We want a small singing bird cage for children of four to six, sold as a cheap gift in toy shops and online. The child claps or talks and two birds in the cage wake up: about 40 seconds of birdsong, with both birds bowing, spreading their wings and opening their beaks, and a light on them from below. What you hear should be the song, not machinery. It stands on a table or hangs from a rail up to 15 mm thick. An ordinary speaking voice, about 65 dB at the toy, has to be enough to start it.

Keep it under 110 mm across and 210 mm tall with its hanger up, and under 200 g with batteries. It should run on batteries any corner shop sells, and one set should give ten hours of song. It has to meet the toy safety standards: batteries only come out with a tool, nothing dangerous to swallow can get loose, and whatever a child can grip from outside takes the 70 to 90 N pull. Little fingers will poke at it.

We're planning 200,000 a year. Cost matters more than anything except safety. We're an ordinary toy maker: our own moulding presses and toolroom, pad printing, spray booths, sewing and packing lines, and nearby suppliers for stampings, springs, turned parts, die castings, coils, small motors, blow moulding and electronics assembly.

## Design

The brief gives me two kinds of load. In use the toy only carries itself: at my 188 g estimate (119 g of toy, three 23 g cells) that is 1.8 N on the hanger. In a child's hands it meets the 70 to 90 N pull. The moving parts weigh grams, so their problem is friction and weak drive, not strength.

**Making two birds bow quietly**

The obvious drive is a small motor with gears and a cam. It whirs under the song, beside a microphone. It also needs a push rod up each leg: a 1.5 mm rod with 0.25 mm clearance and 1 mm walls makes a 4 mm leg. I choose a coil under each perch and a magnet in each rump. The bird rocks on a 1.5 mm steel pin through a fixed 2.8 mm leg. A pulse repels the magnet, the bird bows, and its own weight brings it back. Pulling instead of pushing would start each stroke where the field is weakest.

The magnet is an 8 x 2 mm neodymium disc 14.4 mm behind the pin. Between it and the winding lie the holder's 1.2 mm floor, the stump's 1.2 mm top and the bobbin's 0.8 mm cheek, about 3.2 mm in all. The winding has 860 turns of 0.14 mm wire. At a mean turn of 32 mm that is 27 m and 30 ohms, so new cells drive about 135 mA after the transistor's drop.

I estimate 0.99 mN·m at the start of the bow on new cells and 0.78 at 3.6 V, against 0.26 needed. At the full 20 degrees, 3.6 V gives 0.19 against 0.18 with good friction and 0.23 with poor. There the bird relies on its swing to reach the stop. The rump on the stump stops one end, and the belly slot against the leg stops the other.

Wings and beak need no drive of their own, because the leg continues as a fixed post inside the rocking body. A crossbar on it lifts the toes of two wing levers, which opens the wings about 28 degrees. A finger on it pushes back an arm on the lower beak, which opens about 19 degrees. I put the wings at under 0.05 mN·m each and the beak at under 0.02, and the torque needed above includes the wings. Gravity closes all three, so there are no small springs to fit.

Each body is two ABS shells with a 1 mm skin, parted on the middle plane, with pegs and solvent glue. The bearings, lever seats and magnet pocket are moulded in. Each half first takes its own wing and lever, and the rest is laid into one half before the other goes on. Both birds use the same moulds in two colours.

The magnet is the dangerous part. Its face field is about 2.6 kG over 50 mm², so its flux index is near 340 kG²mm², against 50 allowed for a loose magnet. It sits in a closed pocket on one side. The other side has a window only 7.4 mm wide, which an 8 mm disc can't pass, and it is glued as well.

**Three cells under two coils**

Peak current is two coils at 135 mA, the speaker at 180 and the lamp at 10: 0.46 A. I take the mean in song as 0.2 A, so ten hours need 2 Ah. AAA cells hold about half that, so it's AA. Two cells can't keep up the 3 V or so that a blue lamp takes, so it's three, at 4.5 V.

They lie side by side in a well moulded into the tub. In the middle of the floor, the well would leave a strip of 23 mm in front, too little for a 27 mm speaker. Moved back 10 mm it leaves 33 mm, and speaker and board share that. The well's top is at 25.6 mm above the table. The low bird's coil pins hang to 27.4 mm, which is what sets the height of the low stump.

The tub is ABS in a straight pull. Its brick courses step in from 50 mm radius at the rim to 48 at the floor, so the brickwork releases without slides. The deck with both stumps is a second ABS moulding, cored from below to take the coils. Four screws pull it down from inside hollow pillars, so none shows from above.

The door has two tongues and one captive screw. Each plus contact lies 0.7 mm behind two lips that pass a cell's pip but not its flat end, so a reversed cell makes no contact.

**A cage that stays on**

A wire cage of 24 bars and three hoops means 72 welds, and wire ends to make safe. At 200,000 a year one polypropylene moulding with four slides is the better buy. The bars leave gaps of about 10 mm: the birds show, and a hand stays out.

A finger would still get through and bend a leg, so a clear blow-moulded PET liner, 0.5 mm thick, stands inside the bars. A low fence on the deck keeps its foot from being pushed in, and the cage's dome keeps it down. Both tails, which share a mould, are 14 mm long and 1.8 mm thick. Tails of 15.8 mm that thin to 1.3 would have the same moment about the pin, but the low bird's would pass under 0.5 mm inside the liner. These leave 1.9 mm, and the return keeps its 0.06 mN·m.

Four stirrups snap under nubs on the deck's rim with about 0.5 mm of hold. Alone that is a light snap. Once the deck is in the tub, the tub's wall stands 0.2 mm outside the stirrups' lower edge, so they can't spring off.

The cap snaps into the crown with two barbed tabs. The hook's legs spring together to pass its pegs into the cap, where it hangs loose and finds its own line. Both are polypropylene, for the flexing.

**Wires, assembly, service**

One board carries the voice chip, microphone amplifier and drivers. The microphone hangs in a close collar over a 3 mm port. The slide switch cuts the positive lead, and is the only stop. Ten thin wires run to the board on plugs with two, three and six poles, so they are hard to mix up. No wire crosses a moving joint. The deck's six leads lie in one 80 mm loop, long enough to plug in with the cage on its side by the open tub.

The order is: birds; coils and lamp under the deck; birds' legs glued into the deck; liner set over the birds; cage, cap and hook snapped on; contacts, speaker, switch and board into the tub; plug in, screw together, then cells and door. The user's only service is the cells.

**Check against the brief**

The model doesn't yet have the heavier hook called for below: it still has the slim one with its present cap.

- Width under 110 mm: met, 100 at the rim.
- Height under 210 mm: met, 182 with the hook upright.
- Mass under 200 g: to be weighed. I estimate 188 as drawn, with 19 for the liner's 280 cm² or so, which leaves 12 for the heavier hook and for any stiffer liner or thicker bars.
- Rail of 15 mm: met. The hook's mouth is about 16 mm and its bow 20 inside. The heavier hook has to be drawn to keep that mouth.
- Bow, wings, beaks and light: provided. The full bow on tired cells is to be tested, as is the return with poor friction, where I estimate only 0.06 mN·m left over.
- 40 seconds of song: set in the chip. Starting at 65 dB: to be tested.
- Quiet drive: no gears, but the rump taps the stump at each return, and the liner has about 0.3 mm of play in which it might buzz; both to be tested.
- Ten hours: to be tested. 2 Ah is about all an AA cell gives, and the bow grows shallow before the song stops. Nothing is left for listening between songs, so the mean current has to come down, by shorter coil pulses or less speaker power.
- Batteries behind a tool: met, one screw.
- Nothing dangerous loose: the magnet is trapped and glued; drop and pull tests to come.
- 70 to 90 N pull: missed by the hook. Its 3.2 x 2.6 mm bow sees about 9 MPa at 1.8 N, and I expect it to open near 10 N. I've kept it slim; passing would take a much heavier hook. It must have one before release: bow, loop, pegs and the cap's cradles and barbed tabs have to be worked out for 90 N, at the cost of some grams and a slower moulding cycle. The snaps of cap and cage are to be tested. The cage's bars aren't shown to hold either: 90 N midway along the 43 mm between two hoops makes about 490 N·mm, and a bar yields at under 20. Whether it then holds as a tie or snaps is still to be worked out, and if it snaps, the bars must be thicker or the hoops closer.
- Poking fingers: light pokes are kept off the birds by the liner, hard ones not yet. The leg's section modulus is 2.2 mm³, so at 40 MPa it yields at 86 N·mm, under 3 N sideways on the head. That is the price of a slim leg, and the liner, at a mould, a part and 19 g, is the price of keeping it. I estimate that 10 N dents the liner's wall by 1.3 mm (0.5 mm of PET at 2.2 GPa, 45 mm radius). With 0.25 mm of play at its foot that makes about 1.6, against 1.9 to the low bird's tail. By the same sum about 13 N presses the wall on the tail, and a child's finger can push harder than that. So this stays open: the liner must be stiffer, with its grams out of the same 12, or the tail must get more room.
- Cheap: not costed, which must be done before any mould is ordered. It takes seventeen moulds with the liner's, and the many small bird parts are hand assembly.

design.py (build123d, millimetres) builds the pieces and their assembly, and ends with product, the parts list, where each made piece names the folder of its shop programs. Its other words: bodies: what moves as one, the first standing still; joins: how the copies of a body hold; joints: a tree, each at 0 in the pose drawn; stops: copies that meet at the end of a range; followers: pushed along until they touch; springs: their two ends; cables: drawn only; order: each copy with the way it comes from, and how far; show: about six seconds of the product at work; yearly: how many are made in a year; spec: the ratings, loads, sizes and flows of such a product; drives: what moves each axis; tools: tool points with their payload. Part 1 of 2:

FILE: design.py
"""Sound-activated mini bird cage: at a clap two birds bow, spread their wings and sing."""
import functools
import math

from build123d import *

STAND = (Align.CENTER, Align.CENTER, Align.MIN)
DRAFT, PLAY, CATCH_GAP, LEAD_IN = 1, 0.25, 0.2, 0.35
CORNER_R, SHUT_OFF = 0.7, 3  # inside corners between ABS walls; the lean of faces where a mould's halves shut on each other

# Tub. Its frame has the front foot on -Y; deck and electrics share it.
FACING = -67.5
RIM_Z, FLOOR_Z, WALL = 29.5, 7.5, 1.5
INSIDE_Z = FLOOR_Z + WALL
COURSES = [(RIM_Z, 22.8, 50, 49.7), (22.8, 15.4, 49.3, 49.05), (15.4, 9, 48.65, 48.4), (9, FLOOR_Z, 48, 47.9)]  # top, bottom, their radii
BORE_TOP, BORE_FLOOR = 48.5, 46.6
BRICKS, MORTAR_W, MORTAR_DEEP = 20, 0.9, 0.33
FEET, FRONT = 3, 270
FOOT_T, SCALLOP_W, TOE_H, TOE_W = 2, 31, 3, 4.4
SCREW_D, SCREW_L, PILOT_D, CLEAR_D, BOSS_D = 2.3, 8, 1.8, 2.5, 5
PILLARS = [(-37, -17), (37, -17), (-14, 39.4), (14, 39.4)]
PILLAR_D, PILLAR_BORE, PILLAR_Z, PILLAR_CUP = 7.6, 5.2, 19.5, 1

# Battery well for three IEC LR6 (AA) cells, 49.5 to 50.5 long and 14.5 thick at most
CELL_D, CELL_L, CELL_PITCH, CELL_Z = 14.3, 50.3, 14.7, 16.8
CELLS = [(-CELL_PITCH, -1), (0, 1), (CELL_PITCH, -1)]  # across the well, and the end that its plus pole points to
WELL_Y, WELL_L, WELL_W, WELL_R, WELL_TOP, WELL_WALL, WELL_DRAFT = 10, 57, 44.6, 1, 24.2, 1.4, 0.6
SIGN_X, SIGN_L, SIGN_W, SIGN_DEEP = 17, 5, 1.2, 0.3
DOOR_T, DOOR_GAP, DOOR_R, EAR_D, EAR_W, EAR_Y, HEAD_BORE, HEAD_SINK = 2, 0.2, 2.5, 7.6, 16, 28.5, 4.9, 2
LEDGE_Z = FLOOR_Z + DOOR_T
EAR_Z = LEDGE_Z + HEAD_SINK
RECESS_L, RECESS_W, RECESS_R = WELL_L + 3, WELL_W + 3, 0.5
TONGUE_X, TONGUE_W, TONGUE_T, TONGUE_OUT = 21, 7, 1.8, 3.5
NAIL_X, NAIL_L, NAIL_W = 20, 8, 2.2
DOOR_SCREW_L, WAIST_D, WAIST_L, LIP_D = 14, 1.6, 8, 2
CONTACT_T, CONTACT_W, CONTACT_H, CONTACT_SLOT, CONTACT_LIP = 0.4, 12.2, 13.7, 1.1, 1.1
CONTACT_Z, CONTACT_BARB, BUTTON_D, BUTTON_H, POLE_GAP = LEDGE_Z + 0.3, 0.55, 1.8, 1.1, 6.2
BUTTON_AT = CELL_Z - CONTACT_Z
SPRING_D, SPRING_WIRE, SPRING_COILS, SPRING_FREE, SPRING_L = 5, 0.45, 3.5, 8.2, 4.65  # 4.5 N; 3.5 N on the shortest cell
CELL_SHIFT = (SPRING_L - BUTTON_H) / 2
TAG_W, TAG_H, TAG_HOLE = 2.8, 4.1, 1
TAG_HOLE_AT = CONTACT_H + TAG_H - TAG_HOLE - 0.1

# Electrics
SPEAKER_AT, SPEAKER_D, SPEAKER_Z, SPEAKER_RIM, SPEAKER_H, SPEAKER_TAG = (-8, -29.7), 27, 9.8, 2.2, 5, 2.5
GRILLE_D, GRILLE_RINGS = 1.8, [(0, 1), (4.5, 6), (9, 12)]
SWITCH_AT, SWITCH_SIZE, KNOB, KNOB_L, SWITCH_TRAVEL, SWITCH_PINS = (-37.5, 0), (5.8, 10.6, 5), 3, 5, 3, 3
FLANGE_L, FLANGE_T, FLANGE_PITCH, FLANGE_HOLE = 19.5, 0.4, 15, 2.2  # SS-12F15
BOARD_AT, BOARD_Z, BOARD_L, BOARD_W, BOARD_T, BOARD_R = (13, -26), 16.5, 34, 20, 1, 2.5
BOARD_SCREW, BOARD_PEG, BOARD_REST, PEG_D = (-5, 7.1), (13.8, 7), (-4.2, -8.4), 2
MIC_AT, MIC_D, MIC_H, MIC_PITCH, PORT_D, COLLAR_H = (10.3, -6), 6, 5, 1.9, 3, 5
SOCKETS = {"power": (3, 13.5, 1.25, 90), "speaker": (2, -7.2, -6.8, 0), "deck": (6, 4.5, 7, 0)}  # JST ZH, no two alike: poles, x, y, turn
POLE_PITCH, SOCKET_W, SOCKET_H, PLUG_H, LEAD_HOLE = 1.5, 3.5, 4.5, 4.6, 0.73
LAMP_AT, LAMP_D, LAMP_Z, LAMP_LEAD, WIRE_D, WIRE_BEND = (6, -24), 3, 24.4, 1.25, 0.8, 3.3
BOBBIN_D, BOBBIN_BARREL, BOBBIN_BORE, BOBBIN_FLAT, CHEEK_T, WINDING_D, WINDING_H, COIL_WIRE, COIL_WALL = 16, 5, 3.4, 1.1, 0.8, 15.2, 5, 0.14, 1.2
BOBBIN_H = WINDING_H + 2 * CHEEK_T
TERMINAL_AT, TERMINAL_W, TERMINAL_L, TERMINAL_OUT, TERMINAL_BOSS, TERMINAL_BOSS_H, TERMINAL_HOLE = (3, 4.5), 0.8, 5.5, 3.2, 2.8, 2, 1
KEEPERS, KEEPER_L, KEEPER_Z = [(-27.5, -15.9, 0), (14, -15.9, 0), (32.1, 12, 90), (32.1, 0, 90)], 3, 15.5  # x, y, turn
FORKS, FORK_L, FORK_GAP = [(-1, -21, 270, 2.4), (-10, -36, 180, 3.3)], 3, 1.7  # x, y, the wires' heading, height

# Deck
DECK_R, DECK_T = 48.15, 1.3
DECK_UNDER = RIM_Z - DECK_T
GATE_FLAT, SEAT_R = 0.8, 0.5
PERCHES = {"cream": (17.3, -1.8, 36, 247.5), "blue": (-10.7, 0.4, 50.3, 303.5)}  # the sole's x, y, z and the bird's heading
STEP = 4.4
STUMP_TOP, LEDGE_TOP, LEDGE_X = (10.2, 10.2), (12, 7.6), -3.5  # half axes of the flat tops
# How far the roots run out beyond each top, at even angles from the bird's front round to its left
STUMP_ROOTS = {"cream": (3, 3, 4, 5, 3, 4.5, 3, 5, 3.5, 7, 7.5, 5, 7, 4.5, 7.5, 6, 12, 20, 13, 5),
               "blue": (3, 5, 13, 20, 13, 7, 9, 5.5, 8.5, 5, 7.5, 5, 8, 5.5, 8.5, 6, 8.5, 6, 6, 3)}
LEDGE_ROOTS = {"cream": (5, 3.5, 4.5, 2.5, 4, 3, 2, 2, 2, 2, 3, 5, 6.5, 5, 6.5, 4),
               "blue": (3, 4, 3, 6, 6, 5, 2, 2, 2, 2, 3, 5, 7, 12, 8, 3)}
LUGS, CAGE_TURN, LUG_R, LUG_W, NUB_W, NUB_OUT = 4, 45, 46.5, 8.6, 4, 0.8

# Cage
BARS, BAR_W, BAR_FOOT_R, BAR_TOP_R, DOME_Z, DOME_R = 24, 2.1, 46.6, 45.5, 95.7, 26.5
BAR_FLANK, BAR_RIDGE = 39, 0.65
LINER_IN, LINER_T, LINER_TOP, FENCE_W, FENCE_H = 1.3, 0.5, 118.8, 0.8, 1.5  # LINER_IN: from the bars' middle line to the liner's outside
HOOPS = [(RIM_Z, 32, 48.7), (48.5, 51.4, 48.5), (94.7, 97.5, 47.4)]  # bottom, top, outer radius
HOOP_EDGE = 0.9
CROWN_R, CROWN_Z, CROWN_T, CROWN_TOP, CROWN_RIM = 17.5, 121.1, 1.4, 123.3, 2
CROWN_BOSS_R, CROWN_BOSS_H = 2.7, 1.1
STIRRUP_W, STIRRUP_Z, STIRRUP_R, STIRRUP_T, STIRRUP_BAR = 8, 23, 46.7, 1, 2
NUB_Z = STIRRUP_Z + STIRRUP_BAR + CATCH_GAP

# Cap and hook
CAP_TURN, CAP_R, CAP_STEP, CAP_TOP, CAP_OPEN, CAP_WALL = 7.5, 17, (13.3, 127.7), 134.8, 7, 1.3
TAB_R, TAB_W, TAB_T, TAB_Z, BARB = 13.2, 5, 0.9, 119.3, 0.7
HOOK_AXIS, HOOK_Z, HOOK_LEAN = 153, 129.4, 33.5
HOOK_W, HOOK_T, SHANK_D, LOOP_D, LOOP_R, LOOP_H, HOOK_PEG = 3.2, 2.6, 3.4, 2.2, 4.65, 11.4, 9.4
SHANK_TOP, HOOK_BENDS = 23.5, [(4, 62, 4), (11.7, -214, 3.5), (9.5, 68, 3)]  # radius, angle, straight after it
HOOK_THROAT = 49.4  # where it hangs on a rod, above its pegs
CRADLE_IN, CRADLE_OUT, CRADLE_W, PEG_LIP = 6, 8.1, 4.2, 0.6
DIMPLE_TURN, DIMPLE_AT, DIMPLE_R, PIP_TURN, PIP_D, PIP_H = 206, (10.9, 133.7), 1.5, 148, 1.3, 0.8

# Bird: x forward, y to its left, z up from the sole
SKIN = 1
HIP_Z, BOW = 12, 20
# From crown to rump: x and z on the breast line, x and z on the back line, half the width
BIRD = [(12.3, 36.15, 10.7, 36.15, 0.7), (14.6, 35.6, 8.4, 35.6, 2.7), (16.6, 34.2, 6.2, 34.2, 4.4), (17.8, 31.8, 4.7, 31.8, 5.5),
        (17.8, 28.7, 3.7, 28.9, 5.8), (16.6, 25.3, 2.6, 26.7, 5.8), (15.5, 21.4, 1, 25.2, 6.1), (15, 16.6, -1, 24.2, 6.7),
        (13.2, 11.2, -3.3, 23.1, 7.3), (7.6, 6.6, -5.8, 22.1, 7.6), (0.6, 4.8, -8.4, 20.9, 7.5), (-5.8, 4.8, -11.2, 19.4, 7),
        (-11, 5.6, -14, 17.8, 6.1), (-15.2, 6.9, -16.5, 16.2, 4.9), (-17.8, 8.6, -18.2, 14.3, 3.1), (-19, 10.8, -19, 12.4, 0.8)]
EYE, EYE_R = (12, 4.1, 32.3), 1.6
BACK_SLOT_AT, BACK_SLOT_SLOPE, BACK_SLOT = (-7, 19.25), 27, (9.2, 1.4)
PEGS, PEG_POST, PEG_BOSS, SHELL_PEG, SHELL_PEG_L = [(10.5, 33.6), (-12, 13), (6.8, 9)], 1.6, 3.5, 1.3, 2.8
PIN_D, PIN_L, KNURLS, KNURL_H, SIDE_PLAY = 1.5, 10, 12, 0.1, 0.2
MAGNET_X, MAGNET_D, MAGNET_T, HOLDER_WALL, HOLDER_WINDOW = -14.4, 8, 2, 1.2, 7.4
TAIL_AT, TAIL_DROOP, TAIL_L, TAIL_T, TAIL_ROOT_W, TAIL_TIP_W = (-19, 10.7), 14, 14, 1.8, 5.4, 8.8
TAIL_NECK_L, TAIL_HEAD_L, TAIL_HEAD_W = 3.2, 1.5, 6.8
FACE_X, GAPE_Z, GAPE_RISE, THROAT_Z, THROAT_W = 17.3, 31, 5, 25.9, 1.7
UPPER_BEAK = [(0, 2.5, 2.3), (1.8, 2.2, 2.1), (3.6, 1.5, 1.6), (4.9, 0.8, 1.1), (5.5, 0.3, 0.6)]  # ahead of the face, half width, depth
LOWER_BEAK = [(0.2, 2.4, 2.6), (1.6, 2.2, 2.3), (3.2, 1.5, 1.6), (4.4, 0.8, 0.9), (5, 0.3, 0.45)]
BEAK_NECK, BEAK_NECK_H = 3, 1.3
JAW, JAW_STUB, JAW_SPAN, JAW_T, JAW_OPEN = (14.5, 28.6), 1.2, 6, 1.2, 20
JAW_ARM = [(0.6, -1.2), (-3.6, -3.2), (-4.4, -6.4), (-2.7, -10.2), (-3.9, -10.6), (-6, -6.6), (-7.4, -3.4), (-7.4, -1.2), (-5.5, 0.6), (0, 1.3)]
WING_EDGE = [(0, 10.6), (-7.4, 12), (-11.8, 13.4), (-13, 14.5), (-12, 15.7), (-7.4, 18.7), (0.3, 22.5), (6.5, 23.7), (11.2, 22.2), (13.2, 18), (11.5, 13.4), (6.5, 10.8)]
WING_PEAK, WING_ACROSS, WING_ALONG, WING_T = (2, 10.4, 16.1), 14, 48, 1
SHOULDER, SHOULDER_SLOPE, FLAP = (3.5, 1.8, 22.3), 15, 30
LEVER_T, LEVER_STUB, LEVER_SPAN, LEVER_HUB, WINDOW_W, RIB_T, TOE, TOE_R = 3.4, 1.2, 8.4, 2, 6.1, 1.1, (2.5, -3), 0.6
TENON_V, TENON_H, TENON_END, TENON_GRIP, SOCKET_WALL, REST_AT, REST_D = -2.2, 1.6, 6.7, 2.4, 0.95, (0.5, 7.63, 14), 1.4
STEM_D, SOLE, SOLE_AHEAD, FOOT_H = 2.8, (5.2, 3), 2.6, 2
PLUG_SIZE, POST_T, HUB_D, HUB_W = (4, 2, 4), 2, 4.2, 3
FINGER, FINGER_R = [(0, HIP_Z), (9.5, 14), (12.4, 17), (12.7, 19.3)], 0.75
LIFTER_U, LIFTER = 1.1, [(0, -3.45, 1.6, 2.6), (3.7, -3.5, 1.45, 2.3), (5.5, -4.35, 1, 1.1)]  # y, top, thickness, height


def lean(length, angle=DRAFT):
    return length * math.tan(math.radians(angle))


def level(z):
    return Plane.XY.offset(z)


def flank(y):
    """The plane y to the right of a bird's middle, with x and z as its axes."""
    return Plane.XZ.offset(y)


# ---------------------------------------------------------------- base

def contact_places():
    """Each end wall holds a bridge and a single contact: (end, middle across the well, width)."""
    return [(end, end * y, w) for end in (1, -1) for y, w in ((CELL_PITCH, CONTACT_W), (-CELL_PITCH / 2, CONTACT_W + CELL_PITCH))]


def door_outline(grow, notch=False):
    """With notch: the recess in the tub, which has room for a fingernail beside the door's ear."""
    with BuildSketch() as outline:
        with Locations((0, WELL_Y)):
            RectangleRounded(RECESS_L + 2 * grow, RECESS_W + 2 * grow, DOOR_R + grow)
        with Locations((0, WELL_Y + EAR_Y - EAR_D / 2 + CORNER_R)):
            RectangleRounded(EAR_W + 2 * grow, 2 * EAR_D + 2 * grow, EAR_D / 2 + grow)
        if notch:
            with Locations((NAIL_X, WELL_Y + RECESS_W / 2)):
                RectangleRounded(NAIL_L + 2 * grow, 2 * NAIL_W + 2 * grow, NAIL_W / 2 + grow)
    return outline.sketch


def edges_at(part, z):
    """The edges that lie level at that height."""
    return part.edges().filter_by(Plane.XY).filter_by_position(Axis.Z, z - 0.01, z + 0.01)


def roots_at(part, z):
    """The edges where something rises from the level face at that height."""
    return [edge for face in part.faces().filter_by(Plane.XY).filter_by_position(Axis.Z, z - 0.01, z + 0.01) for wire in face.inner_wires() for edge in wire.edges()]


def on_board(x, y):
    return BOARD_AT[0] + x, BOARD_AT[1] + y


def make_tub():
    with BuildPart() as foot:
        r = COURSES[-1][3]
        with BuildSketch(Plane.XZ):
            Polygon((r - FOOT_T, FLOOR_Z), (r - FOOT_T + 0.15, 0), (r - 0.3, 0), (r, FLOOR_Z), align=None)
        revolve(axis=Axis.Z)
        with BuildSketch(Plane.YZ):
            with BuildLine():
                for side in (1, -1):
                    ThreePointArc((side * SCALLOP_W / 2, FLOOR_Z), (side * SCALLOP_W * 0.31, TOE_H + 1.6), (side * (TOE_W / 2 + 1.6), TOE_H))
                    RadiusArc((side * (TOE_W / 2 + 1.6), TOE_H), (side * (TOE_W / 2 + 0.3), TOE_H - 1.3), -side * 1.8)
                    Polyline((side * (TOE_W / 2 + 0.3), TOE_H - 1.3), (side * TOE_W / 2, 0.4), (side * (TOE_W / 2 - 0.4), 0))
                Line((0.4 - TOE_W / 2, 0), (TOE_W / 2 - 0.4, 0))
                Line((-SCALLOP_W / 2, FLOOR_Z), (SCALLOP_W / 2, FLOOR_Z))
            make_face()
        extrude(amount=r + 1, dir=(1, 0, 0), mode=Mode.INTERSECT)
    # The door's recess and the room for cells and contacts, both rounded where their walls meet the roof
    with BuildPart() as recess:
        with BuildSketch(level(FLOOR_Z)):
            add(door_outline(0, notch=True))
        extrude(amount=DOOR_T)
        fillet(edges_at(recess, LEDGE_Z), RECESS_R)
    with BuildPart() as room:
        with BuildSketch(level(LEDGE_Z)):
            with Locations((0, WELL_Y)):
                RectangleRounded(WELL_L - 2 * (CONTACT_SLOT + CONTACT_LIP), WELL_W, WELL_R)
        extrude(amount=WELL_TOP - LEDGE_Z, taper=WELL_DRAFT)
        # Two ribs part the cells
        with BuildSketch(level(WELL_TOP)):
            with Locations((0, WELL_Y - CELL_PITCH / 2), (0, WELL_Y + CELL_PITCH / 2)):
                Rectangle(CELL_L - 10, WELL_WALL)
        extrude(amount=-4, taper=DRAFT, mode=Mode.SUBTRACT)
        fillet(edges_at(room, WELL_TOP), CORNER_R)
        # The lips stand 0.7 proud of each plus button and pass only a cell's pip, so a reversed cell makes no contact
        slots = [(end * (WELL_L - CONTACT_SLOT) / 2, y, CONTACT_SLOT, width + 0.4) for end, y, width in contact_places()]
        slots += [(end * (WELL_L / 2 - CONTACT_SLOT - CONTACT_LIP), y, 2 * CONTACT_LIP + CONTACT_SLOT, POLE_GAP) for y, _ in CELLS for end in (1, -1)]
        for x, y, length, width in slots:
            with BuildSketch(level(LEDGE_Z)):
                with Locations((x, WELL_Y + y)):
                    Rectangle(length, width)
            extrude(amount=WELL_TOP - LEDGE_Z, taper=WELL_DRAFT)
        fillet([edge for edge in edges_at(room, WELL_TOP) if abs(edge.center().X) > WELL_L / 2 - CONTACT_SLOT / 4], CORNER_R)
    with BuildPart() as tub:
        # Floor, and on it the battery well with the door's ledge
        with Locations((0, 0, FLOOR_Z)):
            Cylinder(BORE_FLOOR + WALL / 2, WALL, align=STAND)
        with BuildSketch(level(INSIDE_Z)):
            add(door_outline(WELL_WALL, notch=True))
        extrude(amount=LEDGE_Z + WELL_WALL - INSIDE_Z)
        with BuildSketch(level(LEDGE_Z)):
            with Locations((0, WELL_Y)):
                RectangleRounded(WELL_L + 2 * WELL_WALL, WELL_W + 2 * WELL_WALL, WELL_R + WELL_WALL)
        extrude(amount=WELL_TOP + WELL_WALL - LEDGE_Z, taper=WELL_DRAFT)
        fillet(edges_at(tub, WELL_TOP + WELL_WALL), CORNER_R + WELL_WALL)
        fillet(roots_at(tub, INSIDE_Z) + roots_at(tub, LEDGE_Z + WELL_WALL), CORNER_R)
        # Each course steps in over a sloping bed joint, so that the bricks draw straight out of the mould
        with BuildSketch(Plane.XZ):
            outside = [p for top, bottom, r0, r1 in COURSES for p in ((r0, top), (r1, bottom + (MORTAR_W if bottom > FLOOR_Z else 0)))]
            Polygon(*outside, (0, FLOOR_Z), (0, INSIDE_Z), (BORE_FLOOR - 0.6, INSIDE_Z), (BORE_FLOOR, INSIDE_Z + 0.6), (BORE_TOP, RIM_Z), align=None)
        revolve(axis=Axis.Z)
        # The door screw's boss
        with Locations((0, WELL_Y + EAR_Y, LEDGE_Z)):
            Cylinder(EAR_D / 2 + WELL_WALL - 0.2, HEAD_SINK + WELL_WALL, align=STAND)
            Cylinder(EAR_D / 2, HEAD_SINK, align=STAND, mode=Mode.SUBTRACT)
        with BuildSketch(level(EAR_Z)):
            with Locations((0, WELL_Y + EAR_Y)):
                Circle(BOSS_D / 2 + 0.1)
        extrude(amount=DOOR_SCREW_L - 1, taper=DRAFT)
        add([recess.part, room.part], mode=Mode.SUBTRACT)
        # Plus and minus signs in the roof show which way each cell goes
        with BuildSketch(level(WELL_TOP)):
            for y, plus in CELLS:
                with Locations((plus * SIGN_X, WELL_Y + y), (-plus * SIGN_X, WELL_Y + y)):
                    Rectangle(SIGN_W, SIGN_L)
                with Locations((plus * SIGN_X, WELL_Y + y)):
                    Rectangle(SIGN_L, SIGN_W)
        extrude(amount=SIGN_DEEP, mode=Mode.SUBTRACT)
        with Locations(*[(end * (WELL_L / 2 - 0.6), WELL_Y + end * CELL_PITCH, WELL_TOP - CORNER_R) for end in (1, -1)]):
            Box(0.9, TAG_W + 0.6, CORNER_R + WELL_WALL, align=STAND, mode=Mode.SUBTRACT)
        # The door screw's thread backs out into the wide part of its hole
        with BuildSketch(Plane.XZ.offset(-WELL_Y - EAR_Y)):
            clear, start, end = CLEAR_D / 2, FLOOR_Z + HEAD_SINK + WAIST_L, EAR_Z + DOOR_SCREW_L - 1
            Polygon((0, EAR_Z), (clear + 0.15 + LEAD_IN, EAR_Z), (clear + 0.15, EAR_Z + LEAD_IN), (clear + 0.08, start - 0.4), (PILOT_D / 2 + 0.02, start),
                    (PILOT_D / 2 - 0.05, end), (0, end), align=None)
        revolve(axis=Axis((0, WELL_Y + EAR_Y, 0), (0, 0, 1)), mode=Mode.SUBTRACT)
        for x in (-TONGUE_X, TONGUE_X):
            with Locations((x, WELL_Y - RECESS_W / 2, INSIDE_Z)):
                Box(TONGUE_W + 0.6, 4.4, TONGUE_T + 0.5, align=STAND, mode=Mode.SUBTRACT)
        # Keepers hold the battery leads against the well's wall
        with BuildSketch(level(INSIDE_Z)):
            with Locations(*[Pos(x, y) * Rot(0, 0, turn) for x, y, turn in KEEPERS]):
                Rectangle(KEEPER_L, WELL_WALL + 0.2)
        extrude(amount=KEEPER_Z - INSIDE_Z, taper=DRAFT)
        # Hollow pillars for the deck's screws; a cup on each finds the deck's boss
        with BuildSketch(level(INSIDE_Z)):
            with Locations(*PILLARS):
                Circle(PILLAR_D / 2 + 0.1)
        extrude(amount=PILLAR_Z + PILLAR_CUP - INSIDE_Z, taper=WELL_DRAFT)
        with BuildSketch(level(FLOOR_Z)):
            with Locations(*PILLARS):
                Circle(PILLAR_BORE / 2)
        extrude(amount=PILLAR_Z - WALL - FLOOR_Z, taper=WELL_DRAFT, mode=Mode.SUBTRACT)
        with Locations(*[(*p, PILLAR_Z) for p in PILLARS]):
            Cone(BOSS_D / 2 + 0.05, BOSS_D / 2 + 0.25, PILLAR_CUP, align=STAND, mode=Mode.SUBTRACT)
            Cylinder(CLEAR_D / 2, 4 * WALL, mode=Mode.SUBTRACT)
        # Speaker seat and grille
        with Locations((*SPEAKER_AT, INSIDE_Z)):
            Cylinder(SPEAKER_D / 2 + PLAY + WELL_WALL, SPEAKER_Z + 2 - INSIDE_Z, align=STAND)
            Cylinder(SPEAKER_D / 2 - 1, SPEAKER_H, align=STAND, mode=Mode.SUBTRACT)
        with Locations((*SPEAKER_AT, SPEAKER_Z)):
            Cone(SPEAKER_D / 2 + 0.1, SPEAKER_D / 2 + 0.25, 2, align=STAND, mode=Mode.SUBTRACT)
        with BuildSketch(level(FLOOR_Z)):
            with Locations(SPEAKER_AT):
                for radius, count in GRILLE_RINGS:
                    with PolarLocations(radius, count):
                        Circle(GRILLE_D / 2)
            with Locations(on_board(*MIC_AT)):
                Circle(PORT_D / 2)
            with Locations(SWITCH_AT):
                Rectangle(KNOB + 0.6, KNOB + SWITCH_TRAVEL + 0.8)
        extrude(amount=WALL, mode=Mode.SUBTRACT)
        # Two ribs and two pegs for the switch
        with BuildSketch(level(INSIDE_Z)):
            with Locations(SWITCH_AT):
                with GridLocations(SWITCH_SIZE[0] + PLAY + WELL_WALL, 0, 2, 1):
                    Rectangle(WELL_WALL, SWITCH_SIZE[1])
                with GridLocations(0, FLANGE_PITCH, 1, 2):
                    Circle((FLANGE_HOLE - PLAY) / 2)
        extrude(amount=2.9)
        # A close collar leads the sound from the port to the microphone
        with Locations((*on_board(*MIC_AT), INSIDE_Z)):
            bore = MIC_D / 2 + 0.1
            Cone(bore + WELL_WALL - 0.1, bore + WELL_WALL - 0.2, COLLAR_H, align=STAND)
            Cone(bore - 0.05, bore + 0.02, COLLAR_H, align=STAND, mode=Mode.SUBTRACT)
        with Locations((*on_board(*MIC_AT), INSIDE_Z + COLLAR_H - LEAD_IN)):
            Cone(bore, bore + LEAD_IN, LEAD_IN, align=STAND, mode=Mode.SUBTRACT)
        # Board posts: a screw, a peg and a rest
        with BuildSketch(level(INSIDE_Z)):
            for spot, d in ((BOARD_SCREW, BOSS_D), (BOARD_PEG, 3.4), (BOARD_REST, 2.4)):
                with Locations(on_board(*spot)):
                    Circle(d / 2)
        extrude(amount=BOARD_Z - INSIDE_Z, taper=DRAFT)
        with Locations((*on_board(*BOARD_PEG), BOARD_Z)):
            Cone(PEG_D / 2, PEG_D / 2 - 0.2, 2, align=STAND)
        with Locations((*on_board(*BOARD_SCREW), INSIDE_Z - 0.2)):
            Cone(PILOT_D / 2 - 0.06, PILOT_D / 2 + 0.02, SCREW_L, align=STAND, mode=Mode.SUBTRACT)
        # Mortar joints and feet
        for (top, bottom, r0, r1), shift in zip(COURSES[1:3], (180 / BRICKS, 0)):
            ends = [Plane((r - MORTAR_DEEP + 1, 0, z)) * Wire.make_rect(2, w) for r, z, w in ((r0, top, MORTAR_W - 0.15), (r1, bottom, MORTAR_W + 0.15))]
            with PolarLocations(0, BRICKS, FRONT + shift):
                add(Solid.make_loft(ends, ruled=True), mode=Mode.SUBTRACT)
        with PolarLocations(0, FEET, FRONT):
            add(foot.part)
    return tub.part


def make_door():
    edge = WELL_Y - RECESS_W / 2
    with BuildPart() as door:
        with BuildSketch(level(FLOOR_Z)):
            add(door_outline(-DOOR_GAP))
        extrude(amount=DOOR_T)
        # Its inner edge clears the recess's rounded corner
        chamfer(edges_at(door, LEDGE_Z), LEAD_IN)
        # A cup sinks the screw's head. The screw cuts its way through the narrow lip once, and is then captive by its waist
        with Locations((0, WELL_Y + EAR_Y, LEDGE_Z)):
            Cone(EAR_D / 2 - DOOR_GAP - 0.05, EAR_D / 2 - DOOR_GAP - 0.15, HEAD_SINK, align=STAND)
        with Locations((0, WELL_Y + EAR_Y, FLOOR_Z)):
            Cylinder(HEAD_BORE / 2, HEAD_SINK, align=STAND, mode=Mode.SUBTRACT)
            Cylinder(LIP_D / 2, HEAD_SINK + DOOR_T, align=STAND, mode=Mode.SUBTRACT)
        with Locations((0, WELL_Y + EAR_Y, FLOOR_Z + HEAD_SINK)):
            Cone(LIP_D / 2 + LEAD_IN, LIP_D / 2, LEAD_IN, align=STAND, mode=Mode.SUBTRACT)
        # A step behind the edge takes a fingernail
        with Locations((NAIL_X, edge + RECESS_W - DOOR_GAP, LEDGE_Z)):
            Box(NAIL_L, NAIL_W, DOOR_T, mode=Mode.SUBTRACT)
        # The tongues reach further over the floor than the door draws back if the cells bend it to the ground
        under, top, tip = INSIDE_Z + 0.15, INSIDE_Z + TONGUE_T, edge - TONGUE_OUT
        for x in (-TONGUE_X, TONGUE_X):
            with BuildSketch(Plane.YZ.offset(x)):
                Polygon((edge + 3.6, LEDGE_Z), (edge + 2.2, top), (tip, top), (tip, under + 0.4), (tip + 0.6, under), (edge + 3.6, under), align=None)
            extrude(amount=TONGUE_W / 2, both=True)
    return door.part


def perch(bird):
    x, y, z, heading = PERCHES[bird]
    return Pos(x, y, z) * Rot(0, 0, heading)


def mound(top, half_axes, roots, wall):
    """A fluted stump with a rounded rim that flares out and blends into the deck; with wall, the hollow under it."""
    rim, foot = 1.8, RIM_Z - 0.4 - top.position.Z
    # Each ring has its height, its share of the roots' run, and how far a rounding sets it in
    rise, toe = -rim - foot, RIM_Z - 0.05 - top.position.Z
    blend = [((toe + CORNER_R * (1 - math.cos(a)) - foot) / rise, CORNER_R * (math.sin(a) - 1)) for a in map(math.radians, (15, 50, 90))]
    flanks = [(t, 0) for t in (0.1, 0.22, 0.36, 0.52, 0.68, 0.82, 0.93) if foot + rise * t > toe + 1.5 * CORNER_R]
    rings = [(foot + rise * t, 0.55 * (1 - t) + 0.45 * (1 - t) ** 4, inset) for t, inset in blend + flanks]
    rings += [(rim * (math.sin(a) - 1), 0, rim * (1 - math.cos(a))) for a in map(math.radians, (15, 40, 65))] + [(0, 0, rim * 0.9)]
    wires = []
    for z, flare, inset in rings:
        points = []
        for k, run in enumerate(roots):
            out, turn = flare * run + 0.14 * (min(run, 8) - 5) - inset - wall, math.tau * k / len(roots)
            points.append(((half_axes[0] + out) * math.cos(turn), (half_axes[1] + out) * math.sin(turn), z - wall))
        wires.append(top * Wire([Edge.make_spline(points, periodic=True, parameters=list(range(len(roots) + 1)))]))
    return Solid.make_loft(wires)


@functools.cache
def mounds(wall=0):
    """Each bird has a stump under its magnet and a lower ledge for its foot."""
    first, *rest = [mound(perch(bird) * place, size, roots[bird], wall) for bird in PERCHES
                    for place, size, roots in ((Pos(MAGNET_X, 0, STEP), STUMP_TOP, STUMP_ROOTS), (Pos(LEDGE_X, 0, 0), LEDGE_TOP, LEDGE_ROOTS))]
    return first.fuse(*rest)


def bobbin_bore(less):
    with BuildSketch() as bore:
        Circle(BOBBIN_BORE / 2 - less)
        split(bisect_by=Plane.YZ.offset(BOBBIN_FLAT - less), keep=Keep.BOTTOM)
    return bore.sketch


def make_deck():
    with BuildPart() as coil_seat:
        with BuildSketch():
            Circle(BOBBIN_D / 2 + SEAT_R)
        extrude(amount=-2, taper=-3)
        fillet(coil_seat.edges().sort_by(Axis.Z)[-1], SEAT_R)
    with BuildPart() as deck:
        # The gate's vestige stands on a flat of the rim, clear of the tub and under the cage's ring
        with BuildSketch(level(DECK_UNDER)):
            Circle(DECK_R)
            split(bisect_by=Plane.XZ.offset(GATE_FLAT - DECK_R), keep=Keep.TOP)
        extrude(amount=DECK_T)
        add(mounds())
        add(mounds(DECK_T), mode=Mode.SUBTRACT)
        # A low fence keeps the liner's foot from being pushed in
        with BuildSketch(Plane.XZ):
            fence = bar_radius(RIM_Z) - LINER_IN - LINER_T - PLAY
            Polygon((fence - FENCE_W - 0.05, RIM_Z - 0.1), (fence, RIM_Z - 0.1), (fence - 0.05, RIM_Z + FENCE_H), (fence - FENCE_W, RIM_Z + FENCE_H), align=None)
        revolve(axis=Axis.Z)
        # A notch, a lug and a ramped nub for each stirrup of the cage
        for k in range(LUGS):
            radial = Plane.XZ.rotated((0, 0, CAGE_TURN + 360 * k / LUGS))
            with BuildSketch(radial):
                with Locations((LUG_R + 2, RIM_Z)):
                    Rectangle(4, 4)
            extrude(amount=LUG_W / 2, both=True, mode=Mode.SUBTRACT)
            with BuildSketch(radial):
                Polygon((LUG_R, DECK_UNDER), (LUG_R - DECK_T, DECK_UNDER), (LUG_R - DECK_T + 0.1, NUB_Z), (LUG_R + NUB_OUT, NUB_Z),
                        (LUG_R + NUB_OUT, NUB_Z + 0.5), (LUG_R + lean(DECK_UNDER - NUB_Z - 2, SHUT_OFF), NUB_Z + 2), align=None)
            extrude(amount=NUB_W / 2, both=True)
        with BuildSketch(level(DECK_UNDER)):
            with Locations(*PILLARS):
                Circle(BOSS_D / 2)
        extrude(amount=PILLAR_Z - DECK_UNDER, taper=WELL_DRAFT)
        with Locations(*[(*p, PILLAR_Z) for p in PILLARS]):
            Cone(PILOT_D / 2 + 0.02, PILOT_D / 2 - 0.07, DECK_UNDER - PILLAR_Z, align=STAND, mode=Mode.SUBTRACT)
        with Locations((*LAMP_AT, LAMP_Z + 1)):
            Cone(LAMP_D / 2 + 1, LAMP_D / 2 + 1.1, DECK_UNDER - LAMP_Z - 1, align=STAND)
            Cone(LAMP_D / 2 + 0.12, LAMP_D / 2 + 0.05, RIM_Z - LAMP_Z - 1, align=STAND, mode=Mode.SUBTRACT)
        # Two forks grip the leads, so that no pull reaches the coils or the lamp
        for x, y, heading, height in FORKS:
            with BuildSketch(level(DECK_UNDER)):
                with Locations(Pos(x, y) * Rot(0, 0, heading)):
                    with GridLocations(0, FORK_GAP + DECK_T, 1, 2):
                        Rectangle(FORK_L, DECK_T)
            extrude(amount=-height, taper=DRAFT)
        # Under each perch a seat for the coil, a post whose flat clocks it, and a socket that keys the leg
        for bird in PERCHES:
            sole = Plane(perch(bird))
            with Locations(perch(bird) * Pos(MAGNET_X, 0, STEP - COIL_WALL)):
                add(coil_seat.part, mode=Mode.SUBTRACT)
            with BuildSketch(sole.offset(STEP - COIL_WALL)):
                with Locations((MAGNET_X, 0)):
                    add(bobbin_bore(PLAY / 2))
            extrude(amount=-BOBBIN_H * 0.75, taper=DRAFT)
            with BuildSketch(sole.offset(-DECK_T + 0.1)):
                RectangleRounded(PLUG_SIZE[0] + 2.3, PLUG_SIZE[1] + 2.3, 1)
            extrude(amount=-2.8)
            with BuildSketch(sole.offset(0.1)):
                Rectangle(PLUG_SIZE[0] + 0.16, PLUG_SIZE[1] + 0.16)
            extrude(amount=-PLUG_SIZE[2] - 0.2, taper=WELL_DRAFT, mode=Mode.SUBTRACT)
    return deck.part


# ---------------------------------------------------------------- cage, cap and hook

def bar_radius(z):
    """The bars lean in, which is the draft of the mould's core."""
    return BAR_FOOT_R + (BAR_TOP_R - BAR_FOOT_R) * (z - RIM_Z) / (DOME_Z - RIM_Z)


def bar_line(start, end):
    """A bar's middle line in the XZ plane, from height start round the dome and in to radius end."""
    tilt = math.atan2(BAR_FOOT_R - BAR_TOP_R, DOME_Z - RIM_Z)
    centre = Vector(BAR_TOP_R - DOME_R * math.cos(tilt), 0, DOME_Z - DOME_R * math.sin(tilt))
    low, mid, top = (centre + Vector(math.cos(a), 0, math.sin(a)) * DOME_R for a in (tilt, math.pi / 4, math.pi / 2))
    return Wire([Edge.make_line((bar_radius(start), 0, start), low), Edge.make_three_point_arc(low, mid, top), Edge.make_line(top, (end, 0, top.Z))])


def stirrup_inside():
    """Radius and height of a stirrup's inner face, with its lead-in."""
    return [(STIRRUP_R, RIM_Z), (STIRRUP_R + 0.1, STIRRUP_Z + 0.5), (STIRRUP_R + 0.5, STIRRUP_Z)]


def make_cage():
    with BuildPart() as bar:
        path = bar_line(RIM_Z + 0.5, CROWN_R - 1)
        # A rounded diamond, whose flanks the core and the slides can leave
        with BuildSketch(Plane(path @ 0, x_dir=Vector(0, 1, 0).cross(path % 0), z_dir=path % 0)):
            with BuildLine():
                for side in (1, -1):
                    FilletPolyline((-0.04, BAR_W / 2), (side * BAR_W / 2 / lean(1, BAR_FLANK) - 0.04, 0), (-0.04, -BAR_W / 2), radius=BAR_RIDGE)
            make_face()
        sweep(path=path)
    with BuildPart() as stirrup:
        with BuildSketch(Plane.XZ):
            Polygon(*stirrup_inside(), (STIRRUP_R + STIRRUP_T, STIRRUP_Z), (STIRRUP_R + STIRRUP_T + 0.1, RIM_Z), align=None)
        revolve(axis=Axis.Z)
        with BuildSketch(Plane.YZ):
            with Locations((0, STIRRUP_Z)):
                Rectangle(STIRRUP_W, RIM_Z - STIRRUP_Z, align=STAND[1:])
            with Locations((0, STIRRUP_Z + STIRRUP_BAR)):
                Rectangle(NUB_W + 0.4, RIM_Z, align=STAND[1:], mode=Mode.SUBTRACT)
        extrude(amount=2 * STIRRUP_R, mode=Mode.INTERSECT)
    with BuildPart() as cage:
        with BuildSketch(Plane.XZ):
            for bottom, top, outer in HOOPS:
                with BuildSketch(mode=Mode.PRIVATE) as hoop:
                    Polygon((bar_radius(bottom), bottom), (outer, bottom), (outer, top), (bar_radius(top), top), align=None)
                    fillet([v for v in hoop.vertices() if v.X > outer - 0.1 and v.Y > RIM_Z], HOOP_EDGE)
                add(hoop.sketch)
            # The crown is closed, with a rim for the cap, a pip where it is gated and a boss under that
            floor = CROWN_Z + CROWN_T
            boss = [(CROWN_BOSS_R * r, CROWN_Z - CROWN_BOSS_H * z) for r, z in ((0, 1), (0.45, 1), (0.8, 0.6), (1, 0))]
            Polygon(*boss, (CROWN_R, CROWN_Z), (CROWN_R, CROWN_TOP), (CROWN_R - CROWN_RIM, CROWN_TOP), (CROWN_R - CROWN_RIM - 0.3, floor),
                    (3, floor), (2.2, CROWN_TOP), (0, CROWN_TOP), align=None)
        revolve(axis=Axis.Z)
        with PolarLocations(0, BARS, 180 / BARS):
            add(bar.part)
        with PolarLocations(0, LUGS):
            add(stirrup.part)
        with BuildSketch(level(CROWN_Z)):
            with PolarLocations(TAB_R - (TAB_T + BARB) / 2, 2, CAP_TURN - CAGE_TURN):
                Rectangle(TAB_T + BARB + 0.2, TAB_W + 0.3)
        extrude(amount=CROWN_T, mode=Mode.SUBTRACT)
    return cage.part


def make_liner():
    """Blown as a closed shell and cut open at the foot. It follows the bars inside, and its flat top clears the cap's tabs."""
    centre = bar_line(RIM_Z, 0).edges().filter_by(GeomType.CIRCLE)[0].arc_center
    with BuildPart() as liner:
        for wall, mode in ((0, Mode.ADD), (LINER_T, Mode.SUBTRACT)):
            reach, top = DOME_R - LINER_IN - wall, LINER_TOP - wall
            end = math.asin((top - centre.Z) / reach)
            dome = [(centre.X + reach * math.cos(a), centre.Z + reach * math.sin(a)) for a in (0, end / 2, end)]
            with BuildSketch(Plane.XZ):
                with BuildLine():
                    ThreePointArc(*dome)
                    Polyline(dome[2], (0, top), (0, RIM_Z), (bar_radius(RIM_Z) - LINER_IN - wall, RIM_Z), dome[0])
                make_face()
            revolve(axis=Axis.Z, mode=mode)
    return liner.part


def cap_line(wall):
    """The cap's outline from brim to opening, wall inside its skin."""
    r, z = CAP_STEP
    step = (r - 0.85 * wall, 0, z - 0.9 * wall)
    return [Edge.make_three_point_arc((CAP_R - wall, 0, CROWN_TOP), (CAP_R - 0.9 - 0.8 * wall, 0, CROWN_TOP + 2.8 - 0.6 * wall), step),
            Edge.make_three_point_arc(step, (r - 2.2 - 0.8 * wall, 0, z + 4.1 - 0.6 * wall), (CAP_OPEN + (-0.3 if wall else 0.7), 0, CAP_TOP - 0.85 * wall))]


def cap_opening(bottom):
    """The hole in the cap's top, down to that height. The mould's halves shut on its cone in the cradles' windows."""
    return Solid.make_cone(CAP_OPEN - lean(CAP_TOP - bottom, SHUT_OFF), CAP_OPEN + lean(1, SHUT_OFF), CAP_TOP + 1 - bottom, level(bottom))


def make_cap():
    outer, inner = cap_line(0), cap_line(CAP_WALL)
    lip = (CAP_OPEN - 0.3, 0, CAP_TOP)
    section = Face(Wire([*outer, *inner, Edge.make_line(outer[0] @ 0, inner[0] @ 0), Edge.make_line(outer[1] @ 1, lip), Edge.make_line(lip, inner[1] @ 1)]))
    # Each peg of the hook lies in a cradle that is open above, and reaches under a roof that is open below and just passes the peg's lip
    seats = []
    for middle, mode in ((1.5, Mode.INTERSECT), (PEG_LIP - 1.5, Mode.SUBTRACT)):
        with BuildPart() as seat:
            with BuildSketch(Plane.YZ.rotated((0, 0, HOOK_AXIS))):
                with Locations((0, HOOK_Z + middle)):
                    SlotCenterToCenter(3, LOOP_D + PLAY / 2, rotation=90)
            extrude(amount=HOOK_PEG + 1, both=True)
            add(cap_opening(CROWN_TOP), mode=mode)
        seats.append(seat.part)
    with BuildPart() as cap:
        revolve(section, axis=Axis.Z)
        for turn in (HOOK_AXIS, HOOK_AXIS + 180):
            with BuildSketch(Plane.XZ.rotated((0, 0, turn))):
                Polygon((CRADLE_IN, HOOK_Z - 2), (CRADLE_OUT - 0.05, HOOK_Z - 2), (CRADLE_OUT + 0.02, HOOK_Z + 4.2), (CRADLE_IN + 0.8, HOOK_Z + 4.8),
                        (CRADLE_IN, HOOK_Z + 0.6), align=None)
            extrude(amount=CRADLE_W / 2, both=True)
        add(cap_opening(HOOK_Z + 0.5), mode=Mode.SUBTRACT)
        add(seats, mode=Mode.SUBTRACT)
        with Locations(Rot(0, 0, DIMPLE_TURN) * Pos(DIMPLE_AT[0], 0, DIMPLE_AT[1])):
            Sphere(DIMPLE_R, mode=Mode.SUBTRACT)
        # Two barbed tabs go through the crown
        for turn in (0, 180):
            with BuildSketch(Plane.XZ.rotated((0, 0, turn))):
                catch, root = CROWN_Z - CATCH_GAP, CAP_STEP[1] - 0.6
                Polygon((TAB_R + BARB + 0.1, root), (TAB_R - TAB_T - 0.1, root), (TAB_R - TAB_T + 0.05, TAB_Z), (TAB_R - 0.1, TAB_Z), (TAB_R + BARB, catch - 0.4),
                        (TAB_R + BARB, catch), (TAB_R, catch), (TAB_R, CROWN_TOP), (TAB_R + BARB + 0.03, CROWN_TOP), align=None)
            extrude(amount=TAB_W / 2, both=True)
    return cap.part


def make_hook():
    """Flat in the XZ plane, with its pegs on the X axis."""
    with BuildPart() as hook:
        with BuildLine(Plane.XZ) as bow:
            part = Line((0, LOOP_H + 4), (0, SHANK_TOP))
            for radius, angle, straight in HOOK_BENDS:
                part = JernArc(part @ 1, part % 1, radius, angle)
                part = Line(part @ 1, part @ 1 + (part % 1) * straight)
        with BuildSketch(level(LOOP_H + 4)):
            Ellipse(HOOK_W / 2, HOOK_T / 2)
        sweep(path=bow.wire())
        fillet(hook.faces().sort_by(Axis.X)[-1].edges(), 0.9)
        with BuildSketch(Plane.XZ):
            Polygon((0, LOOP_H - 1.6), (SHANK_D / 2 - 0.7, LOOP_H - 1.6), (SHANK_D / 2, LOOP_H - 0.7), (SHANK_D / 2, SHANK_TOP - 2), (HOOK_T / 2 - 0.1, SHANK_TOP - 0.5), (0, SHANK_TOP - 0.5), align=None)
        revolve(axis=Axis.Z)
        # The loop's legs spring together to pass the pegs through the cap
        heel = -LOOP_D / 2 - 0.1
        with BuildLine(Plane.XZ) as loop:
            Line((-LOOP_R, heel), (-LOOP_R, LOOP_H - LOOP_R))
            ThreePointArc((-LOOP_R, LOOP_H - LOOP_R), (0, LOOP_H), (LOOP_R, LOOP_H - LOOP_R))
            Line((LOOP_R, LOOP_H - LOOP_R), (LOOP_R, heel))
        with BuildSketch(Plane((-LOOP_R, 0, heel), x_dir=(0, 1, 0), z_dir=(0, 0, 1))):
            Circle(LOOP_D / 2)
        sweep(path=loop.wire())
        # A pull lifts each peg's lip behind the cap's roof, where it keeps the legs from closing; unloaded, the pegs unclip for packing
        peg, lip = LOOP_D - 0.1, CRADLE_OUT + CATCH_GAP
        for side in (1, -1):
            across = Plane((0, 0, 0), x_dir=(0, 0, 1), z_dir=(side, 0, 0))
            with BuildSketch(across.offset(LOOP_R)):
                Circle(peg / 2)
            extrude(amount=lip - LOOP_R)
            for out, rise, less in ((lip, PEG_LIP, 0), (lip + 0.4, PEG_LIP, 0), (HOOK_PEG, PEG_LIP / 3, 2 * LEAD_IN)):
                with BuildSketch(across.offset(out)):
                    with Locations((rise / 2, 0)):
                        SlotCenterToCenter(rise, peg - less)
            loft(ruled=True)
        with Locations(Pos(0, 0, LOOP_H - LOOP_R) * Rot(0, 90 - PIP_TURN, 0) * Pos(0, 0, LOOP_R)):
            Cone(PIP_D / 2 + 0.1, PIP_D / 2 - 0.1, LOOP_D / 2 + PIP_H, align=STAND)
    return hook.part


# ---------------------------------------------------------------- birds

@functools.cache
def bird_form(wall=0):
    """The right half of the bird's body and a little past its middle, lofted through half ellipses that fan from its crown to its rump; with wall, the form so far under its skin."""
    line = [Vector(r[0], 0, r[1]) for r in BIRD] + [Vector(r[2], 0, r[3]) for r in reversed(BIRD)]
    inset = []
    for before, point, after in zip(line[-1:] + line, line, line[1:] + line[:1]):
        along = ((point - before).normalized() + (after - point).normalized()).normalized()
        inset.append(point + Vector(along.Z, 0, -along.X) * wall)
    wires = []
    for k, row in enumerate(BIRD):
        breast, back = inset[k], inset[-1 - k]
        depth = (breast - back).length / 2
        width = row[4] - ((line[k] - line[-1 - k]).length / 2 - depth)
        turns = [math.pi * (i - 0.5) / 9 for i in range(11)]
        arc = Edge.make_spline([(breast + back) / 2 + (breast - back) / 2 * math.cos(a) - Vector(0, width * math.sin(a), 0) for a in turns], parameters=list(range(11)))
        wires.append(Wire([arc, Edge.make_line(arc @ 1, arc @ 0)]))
    return Solid.make_loft(wires)


def shoulder():
    """The left wing's hinge: x along it, y outward."""
    return Pos(*SHOULDER) * Rot(0, -SHOULDER_SLOPE, 0)


def tail_root():
    return Pos(TAIL_AT[0], 0, TAIL_AT[1]) * Rot(0, -TAIL_DROOP, 0)


def on_shoulder(*spots):
    """Places along (u) and above (v) the wing's hinge, for a sketch on the flank."""
    return Locations(*[Pos(SHOULDER[0], SHOULDER[2]) * Rot(0, 0, SHOULDER_SLOPE) * Pos(u, v) for u, v in spots])


def body_notches():
    """The openings that lie across the seam."""
    with BuildPart() as notches:
        # The belly slot's front end meets the leg at the end of the bow
        low, high = HIP_Z - 3, HIP_Z - 6.6
        with BuildSketch(flank(0)):
            with Locations((0, HIP_Z)):
                front = [Vector(STEM_D / 2, -z).rotate(Axis.Z, BOW) for z in (low, high)]
                Polygon((-STEM_D / 2 - PLAY, -high), (-STEM_D / 2 - PLAY, -low), *[(p.X, p.Y) for p in front], align=None)
        extrude(amount=STEM_D / 2 + PLAY, both=True)
        # Window of the upper beak, throat slot of the lower, and the tail's slot
        with Locations((FACE_X - 0.5, 0, GAPE_Z - 0.05)):
            Box(2, BEAK_NECK + 0.1, BEAK_NECK_H + 0.1, align=STAND)
        with Locations((FACE_X - 0.5, 0, THROAT_Z)):
            Box(3.4, THROAT_W, GAPE_Z - THROAT_Z, align=STAND)
        with Locations(tail_root()):
            Box(2 * TAIL_NECK_L, TAIL_ROOT_W + 0.1, TAIL_T + 0.1)
    return notches.part


def to_skin(spots, d, start, taper, wall):
    """Round posts or bores from start beside the seam out to wall under the skin."""
    with BuildPart() as posts:
        with BuildSketch(flank(start)):
            with Locations(*spots):
                Circle(d / 2)
        extrude(amount=9, taper=taper)
        add(bird_form(wall), mode=Mode.INTERSECT)
    return posts.part

def lead_ins(spots, d, mouth):
    """A countersink at the mouth of each bore in the right half."""
    return [Solid.make_cone(d / 2 + LEAD_IN, d / 2 - 0.05, LEAD_IN + 0.05, flank(mouth).shift_origin((x, -mouth, z))) for x, z in spots]


@functools.cache
def body_half():
    """What both halves share, drawn as the right one."""
    deep, seat = 9, LEVER_STUB + PLAY
    with BuildPart() as inside:
        with BuildSketch(flank(JAW_T / 2 + 0.3)):
            with on_shoulder(*[(u * (WINDOW_W + RIB_T + 0.2) / 2, 0) for u in (1, -1)]):
                Rectangle(RIB_T, seat + 2)
        extrude(amount=deep, taper=-WELL_DRAFT)
        with BuildSketch(flank(0)):
            with Locations((FACE_X, GAPE_Z - 0.3)):
                Rectangle(2 * SKIN, 6)
        extrude(amount=3)
        with BuildSketch(flank(0)):
            with Locations((MAGNET_X, STEP)):
                Rectangle(MAGNET_D + 2 * HOLDER_WALL - 0.1, MAGNET_T + 2 * HOLDER_WALL, align=STAND[1:])
        extrude(amount=deep)
        add(bird_form(SKIN / 2), mode=Mode.INTERSECT)
    with BuildPart() as half:
        add(bird_form())
        with Locations(Pos(EYE[0], -EYE[1], EYE[2]) * Rot(90, 0, 0)):
            Sphere(EYE_R)
        add(bird_form(SKIN), mode=Mode.SUBTRACT)
        split(bisect_by=Plane.XZ, keep=Keep.TOP)
        add(inside.part)
        # Bearings of the hip pin, the jaw and the wing lever; bosses are cored to the skin against sink marks
        for spot, d, width, span in (((0, HIP_Z), PIN_D, HUB_W, PIN_L), (JAW, JAW_STUB, JAW_T, JAW_SPAN)):
            add(to_skin([spot], d + PLAY + 2.4, width / 2 + SIDE_PLAY, -WELL_DRAFT, SKIN / 2))
            add(to_skin([spot], d - 2 * PLAY, span / 2, WELL_DRAFT, SKIN), mode=Mode.SUBTRACT)
            with BuildSketch(flank(0)):
                with Locations(spot):
                    Circle((d + PLAY) / 2)
            extrude(amount=span / 2 + PLAY, mode=Mode.SUBTRACT)
            add(lead_ins([spot], d + PLAY, width / 2 + SIDE_PLAY), mode=Mode.SUBTRACT)
        with BuildSketch(Plane(Pos(0, -2 * SHOULDER[1], 0) * shoulder() * Location(Plane.YZ))):
            with Locations((SHOULDER[1] / 2, 0)):
                SlotCenterToCenter(SHOULDER[1], seat)
        extrude(amount=LEVER_SPAN / 2 + 0.3, both=True, mode=Mode.SUBTRACT)
        # The wing's socket swings in this window, 0.4 clear of its edges
        sill = TENON_V - TENON_H / 2 - SOCKET_WALL - 0.4
        with BuildSketch(flank(SHOULDER[1])):
            with on_shoulder((0, sill)):
                RectangleRounded(WINDOW_W, 0.8 - sill, 0.8, align=STAND[1:])
        extrude(amount=deep, mode=Mode.SUBTRACT)
        # A slot in the back runs along the wing's top edge
        with BuildSketch(flank(0)):
            with Locations(BACK_SLOT_AT):
                RectangleRounded(*BACK_SLOT, 0.3, rotation=BACK_SLOT_SLOPE)
        extrude(amount=deep, mode=Mode.SUBTRACT)
        # A flat face seats the beaks
        with Locations((FACE_X + 1, 0, GAPE_Z - 0.5)):
            Box(2, deep, 8, mode=Mode.SUBTRACT)
        add(body_notches(), mode=Mode.SUBTRACT)
    return half.part


def magnet_holder(grow, round_side):
    """The magnet's pocket (grow 0) or the holder round it, drawn on the right: a half round, or square with a window too narrow for the magnet."""
    r, low = MAGNET_D / 2 + 0.08 + grow, STEP + HOLDER_WALL - grow
    with BuildPart() as holder:
        with BuildSketch(level(low)):
            with Locations((MAGNET_X, 0)):
                if round_side or not grow:
                    Circle(r)
                if not round_side:
                    Rectangle(*((2 * r, MAGNET_D + 0.4) if grow else (HOLDER_WINDOW, 2 * MAGNET_D)))
        extrude(amount=MAGNET_T + PLAY + 2 * grow)
        split(bisect_by=Plane.XZ, keep=Keep.TOP)
        # Draft on floor and roof
        draft([f for f in holder.faces() if abs(f.normal_at().Y) < 0.01 and f.geom_type == GeomType.PLANE], Plane.XZ, WELL_DRAFT)
    return holder.part


def make_right_body():
    with BuildPart() as half:
        add(body_half())
        add(magnet_holder(HOLDER_WALL, True))
        add(magnet_holder(0, True), mode=Mode.SUBTRACT)
        add(to_skin(PEGS, PEG_POST, 0, -WELL_DRAFT, SKIN / 2))
        with BuildSketch(flank(0)):
            with Locations(*PEGS):
                Circle(SHELL_PEG / 2)
        extrude(amount=-SHELL_PEG_L, taper=3)
    return half.part


def make_left_body():
    with BuildPart() as half:
        add(body_half())
        add(magnet_holder(HOLDER_WALL, False))
        add(magnet_holder(0, False), mode=Mode.SUBTRACT)
        add(to_skin(PEGS, PEG_BOSS, 0, -WELL_DRAFT, SKIN / 2))
        add(to_skin(PEGS, SHELL_PEG + 0.06, 0, WELL_DRAFT, SKIN), mode=Mode.SUBTRACT)
        add(lead_ins(PEGS, SHELL_PEG + 0.06, 0), mode=Mode.SUBTRACT)
        mirror(about=Plane.XZ, mode=Mode.REPLACE)
    return half.part


def wing_form(wall):
    """The barrel that the right wing is a patch of; with wall, so far inside it."""
    x, y, z = WING_PEAK
    axis_y, reach = y - WING_ACROSS, 28
    sag = WING_ALONG - math.sqrt(WING_ALONG ** 2 - reach ** 2)
    with BuildPart() as barrel:
        with BuildSketch(level(z)):
            with BuildLine():
                ends = [(x + end * reach, y - 2 * axis_y - sag - wall) for end in (-1, 1)]
                ThreePointArc(ends[0], (x, y - 2 * axis_y - wall), ends[1])
                Polyline(ends[1], (x + reach, -axis_y), (x - reach, -axis_y), ends[0])
            make_face()
        revolve(axis=Axis((0, -axis_y, z), (1, 0, 0)))
    return barrel.part


@functools.cache
def make_right_wing():
    # The socket's mouth lies inside the body's window, so no glue can reach the shell, and the tenon bottoms in it. The closed wing lies on a rest
    mouth = flank(SHOULDER[1] + TENON_END - TENON_GRIP)
    with BuildPart() as socket:
        with BuildSketch(mouth):
            with on_shoulder((0, TENON_V)):
                RectangleRounded(LEVER_T + 2 * SOCKET_WALL, TENON_H + 2 * SOCKET_WALL, 0.8)
        extrude(amount=5)
        add(wing_form(WING_T / 2), mode=Mode.INTERSECT)
    with BuildPart() as wing:
        with BuildSketch(flank(4)):
            with BuildLine():
                Spline(*WING_EDGE, periodic=True)
            make_face()
        extrude(amount=8, dir=(0, -1, 0))
        add(wing_form(0), mode=Mode.INTERSECT)
        fillet(wing.faces().sort_by(Axis.Y)[0].edges(), 0.5)
        add(wing_form(WING_T), mode=Mode.SUBTRACT)
        add(socket.part)
        with BuildSketch(flank(REST_AT[1])):
            with Locations((REST_AT[0], REST_AT[2])):
                Circle(REST_D / 2)
        extrude(amount=WING_PEAK[1] - REST_AT[1] - WING_T * 0.7, taper=-3)
        with BuildSketch(mouth):
            with on_shoulder((0, TENON_V)):
                Rectangle(LEVER_T + 0.1, TENON_H + 0.1)
        extrude(amount=TENON_GRIP, mode=Mode.SUBTRACT)
        with BuildSketch(mouth):
            with on_shoulder((0, TENON_V)):
                Rectangle(LEVER_T + 2 * LEAD_IN, TENON_H + 2 * LEAD_IN)
        extrude(amount=LEAD_IN, taper=45, mode=Mode.SUBTRACT)
    return wing.part


def make_left_wing():
    with BuildPart() as wing:
        add(make_right_wing())
        mirror(about=Plane.XZ, mode=Mode.REPLACE)
    return wing.part


def make_wing_lever():
    """Hinge along X, wing toward +Y. The leg's lifter raises its round toe; the heels of a bird's two levers keep each other's stubs in their seats"""
    on_heel = lambda a: Vector(SHOULDER[1] - PLAY / 2, 0).rotate(Axis.Z, a)
    on_toe = lambda a: Vector(TOE) + Vector(TOE_R, 0).rotate(Axis.Z, a)
    low, high, nose = TENON_V - TENON_H / 2, TENON_V + TENON_H / 2, TENON_END - LEAD_IN
    with BuildPart() as lever:
        with BuildSketch(Plane.YZ):
            with BuildLine():
                ThreePointArc(on_heel(142), on_heel(165), on_heel(188))
                Polyline(on_heel(188), (-0.5, -1.05), (1.2, -1.7), on_toe(180))
                ThreePointArc(on_toe(180), on_toe(270), on_toe(0))
                Polyline(on_toe(0), (nose, low), (TENON_END, low + LEAD_IN), (TENON_END, high - LEAD_IN), (nose, high), (3.1, high), (1, 0.8), (0, 1.15), on_heel(142))
            make_face()
        extrude(amount=LEVER_T / 2, both=True)
        Cylinder(LEVER_HUB / 2, WINDOW_W - SIDE_PLAY, rotation=(0, 90, 0))
        Cylinder(LEVER_STUB / 2, LEVER_SPAN, rotation=(0, 90, 0))
    return lever.part


def make_tail():
    """Flat, pointing to -X from where it leaves the rump. It passes through the shell at its full width and thickness, and a head inside traps it."""
    end = TAIL_NECK_L + TAIL_HEAD_L
    with BuildPart() as tail:
        with BuildSketch() as plan:
            half = [(-TAIL_L, TAIL_TIP_W / 2), (0, TAIL_ROOT_W / 2), (TAIL_NECK_L - 0.7, TAIL_ROOT_W / 2), (TAIL_NECK_L + 0.3, TAIL_HEAD_W / 2), (end, TAIL_HEAD_W / 2)]
            Polygon(*half, *[(x, -y) for x, y in reversed(half)], align=None)
            fillet(plan.vertices().group_by(Axis.X)[0], 2)
        extrude(amount=TAIL_T / 2, both=True)
        chamfer(tail.edges().filter_by(Plane.XY), LEAD_IN)
    return tail.part


def beak_form(rows, side):
    """Half ellipses above (side 1) or below (-1) the gape, which rises toward the tip."""
    wires = []
    for x, half, depth in rows:
        z = GAPE_Z + lean(x, GAPE_RISE)
        arc = Edge.make_spline([(FACE_X + x, half * math.cos(a), z + side * depth * math.sin(a)) for a in (math.pi * i / 8 for i in range(9))], parameters=list(range(9)))
        wires.append(Wire([arc, Edge.make_line(arc @ 1, arc @ 0)]))
    return Solid.make_loft(wires)


def make_upper_beak():
    with BuildPart() as beak:
        add(beak_form(UPPER_BEAK, 1))
        # A neck and a head behind the face, both with bevelled corners
        for start, length, width in ((FACE_X, SKIN + 0.1, BEAK_NECK), (FACE_X - SKIN - 0.1, 1, BEAK_NECK + 0.7)):
            with BuildSketch(Plane.YZ.offset(start)) as neck:
                with Locations((0, GAPE_Z)):
                    Rectangle(width, BEAK_NECK_H, align=STAND[1:])
                chamfer(neck.vertices(), 0.3)
            extrude(amount=-length)
    return beak.part


def make_lower_beak():
    """The arm hangs behind its pivot, so its weight shuts the beak."""
    with BuildPart() as beak:
        add(beak_form(LOWER_BEAK, -1))
        with BuildSketch(Plane.XZ) as blade:
            with Locations(JAW):
                Polygon(*JAW_ARM, align=None)
                Polygon((0, -1), (3.4, 0.3), (3.4, 1.9), (1.2, 1.9), (-0.5, 1), align=None)
        extrude(amount=JAW_T / 2, both=True)
        with Locations((JAW[0], 0, JAW[1])):
            Cylinder(JAW_STUB / 2, JAW_SPAN, rotation=(90, 0, 0))
        chamfer([edge for k in (0, -1) for edge in beak.faces().sort_by(Axis.Y)[k].edges()], 0.3)
    return beak.part
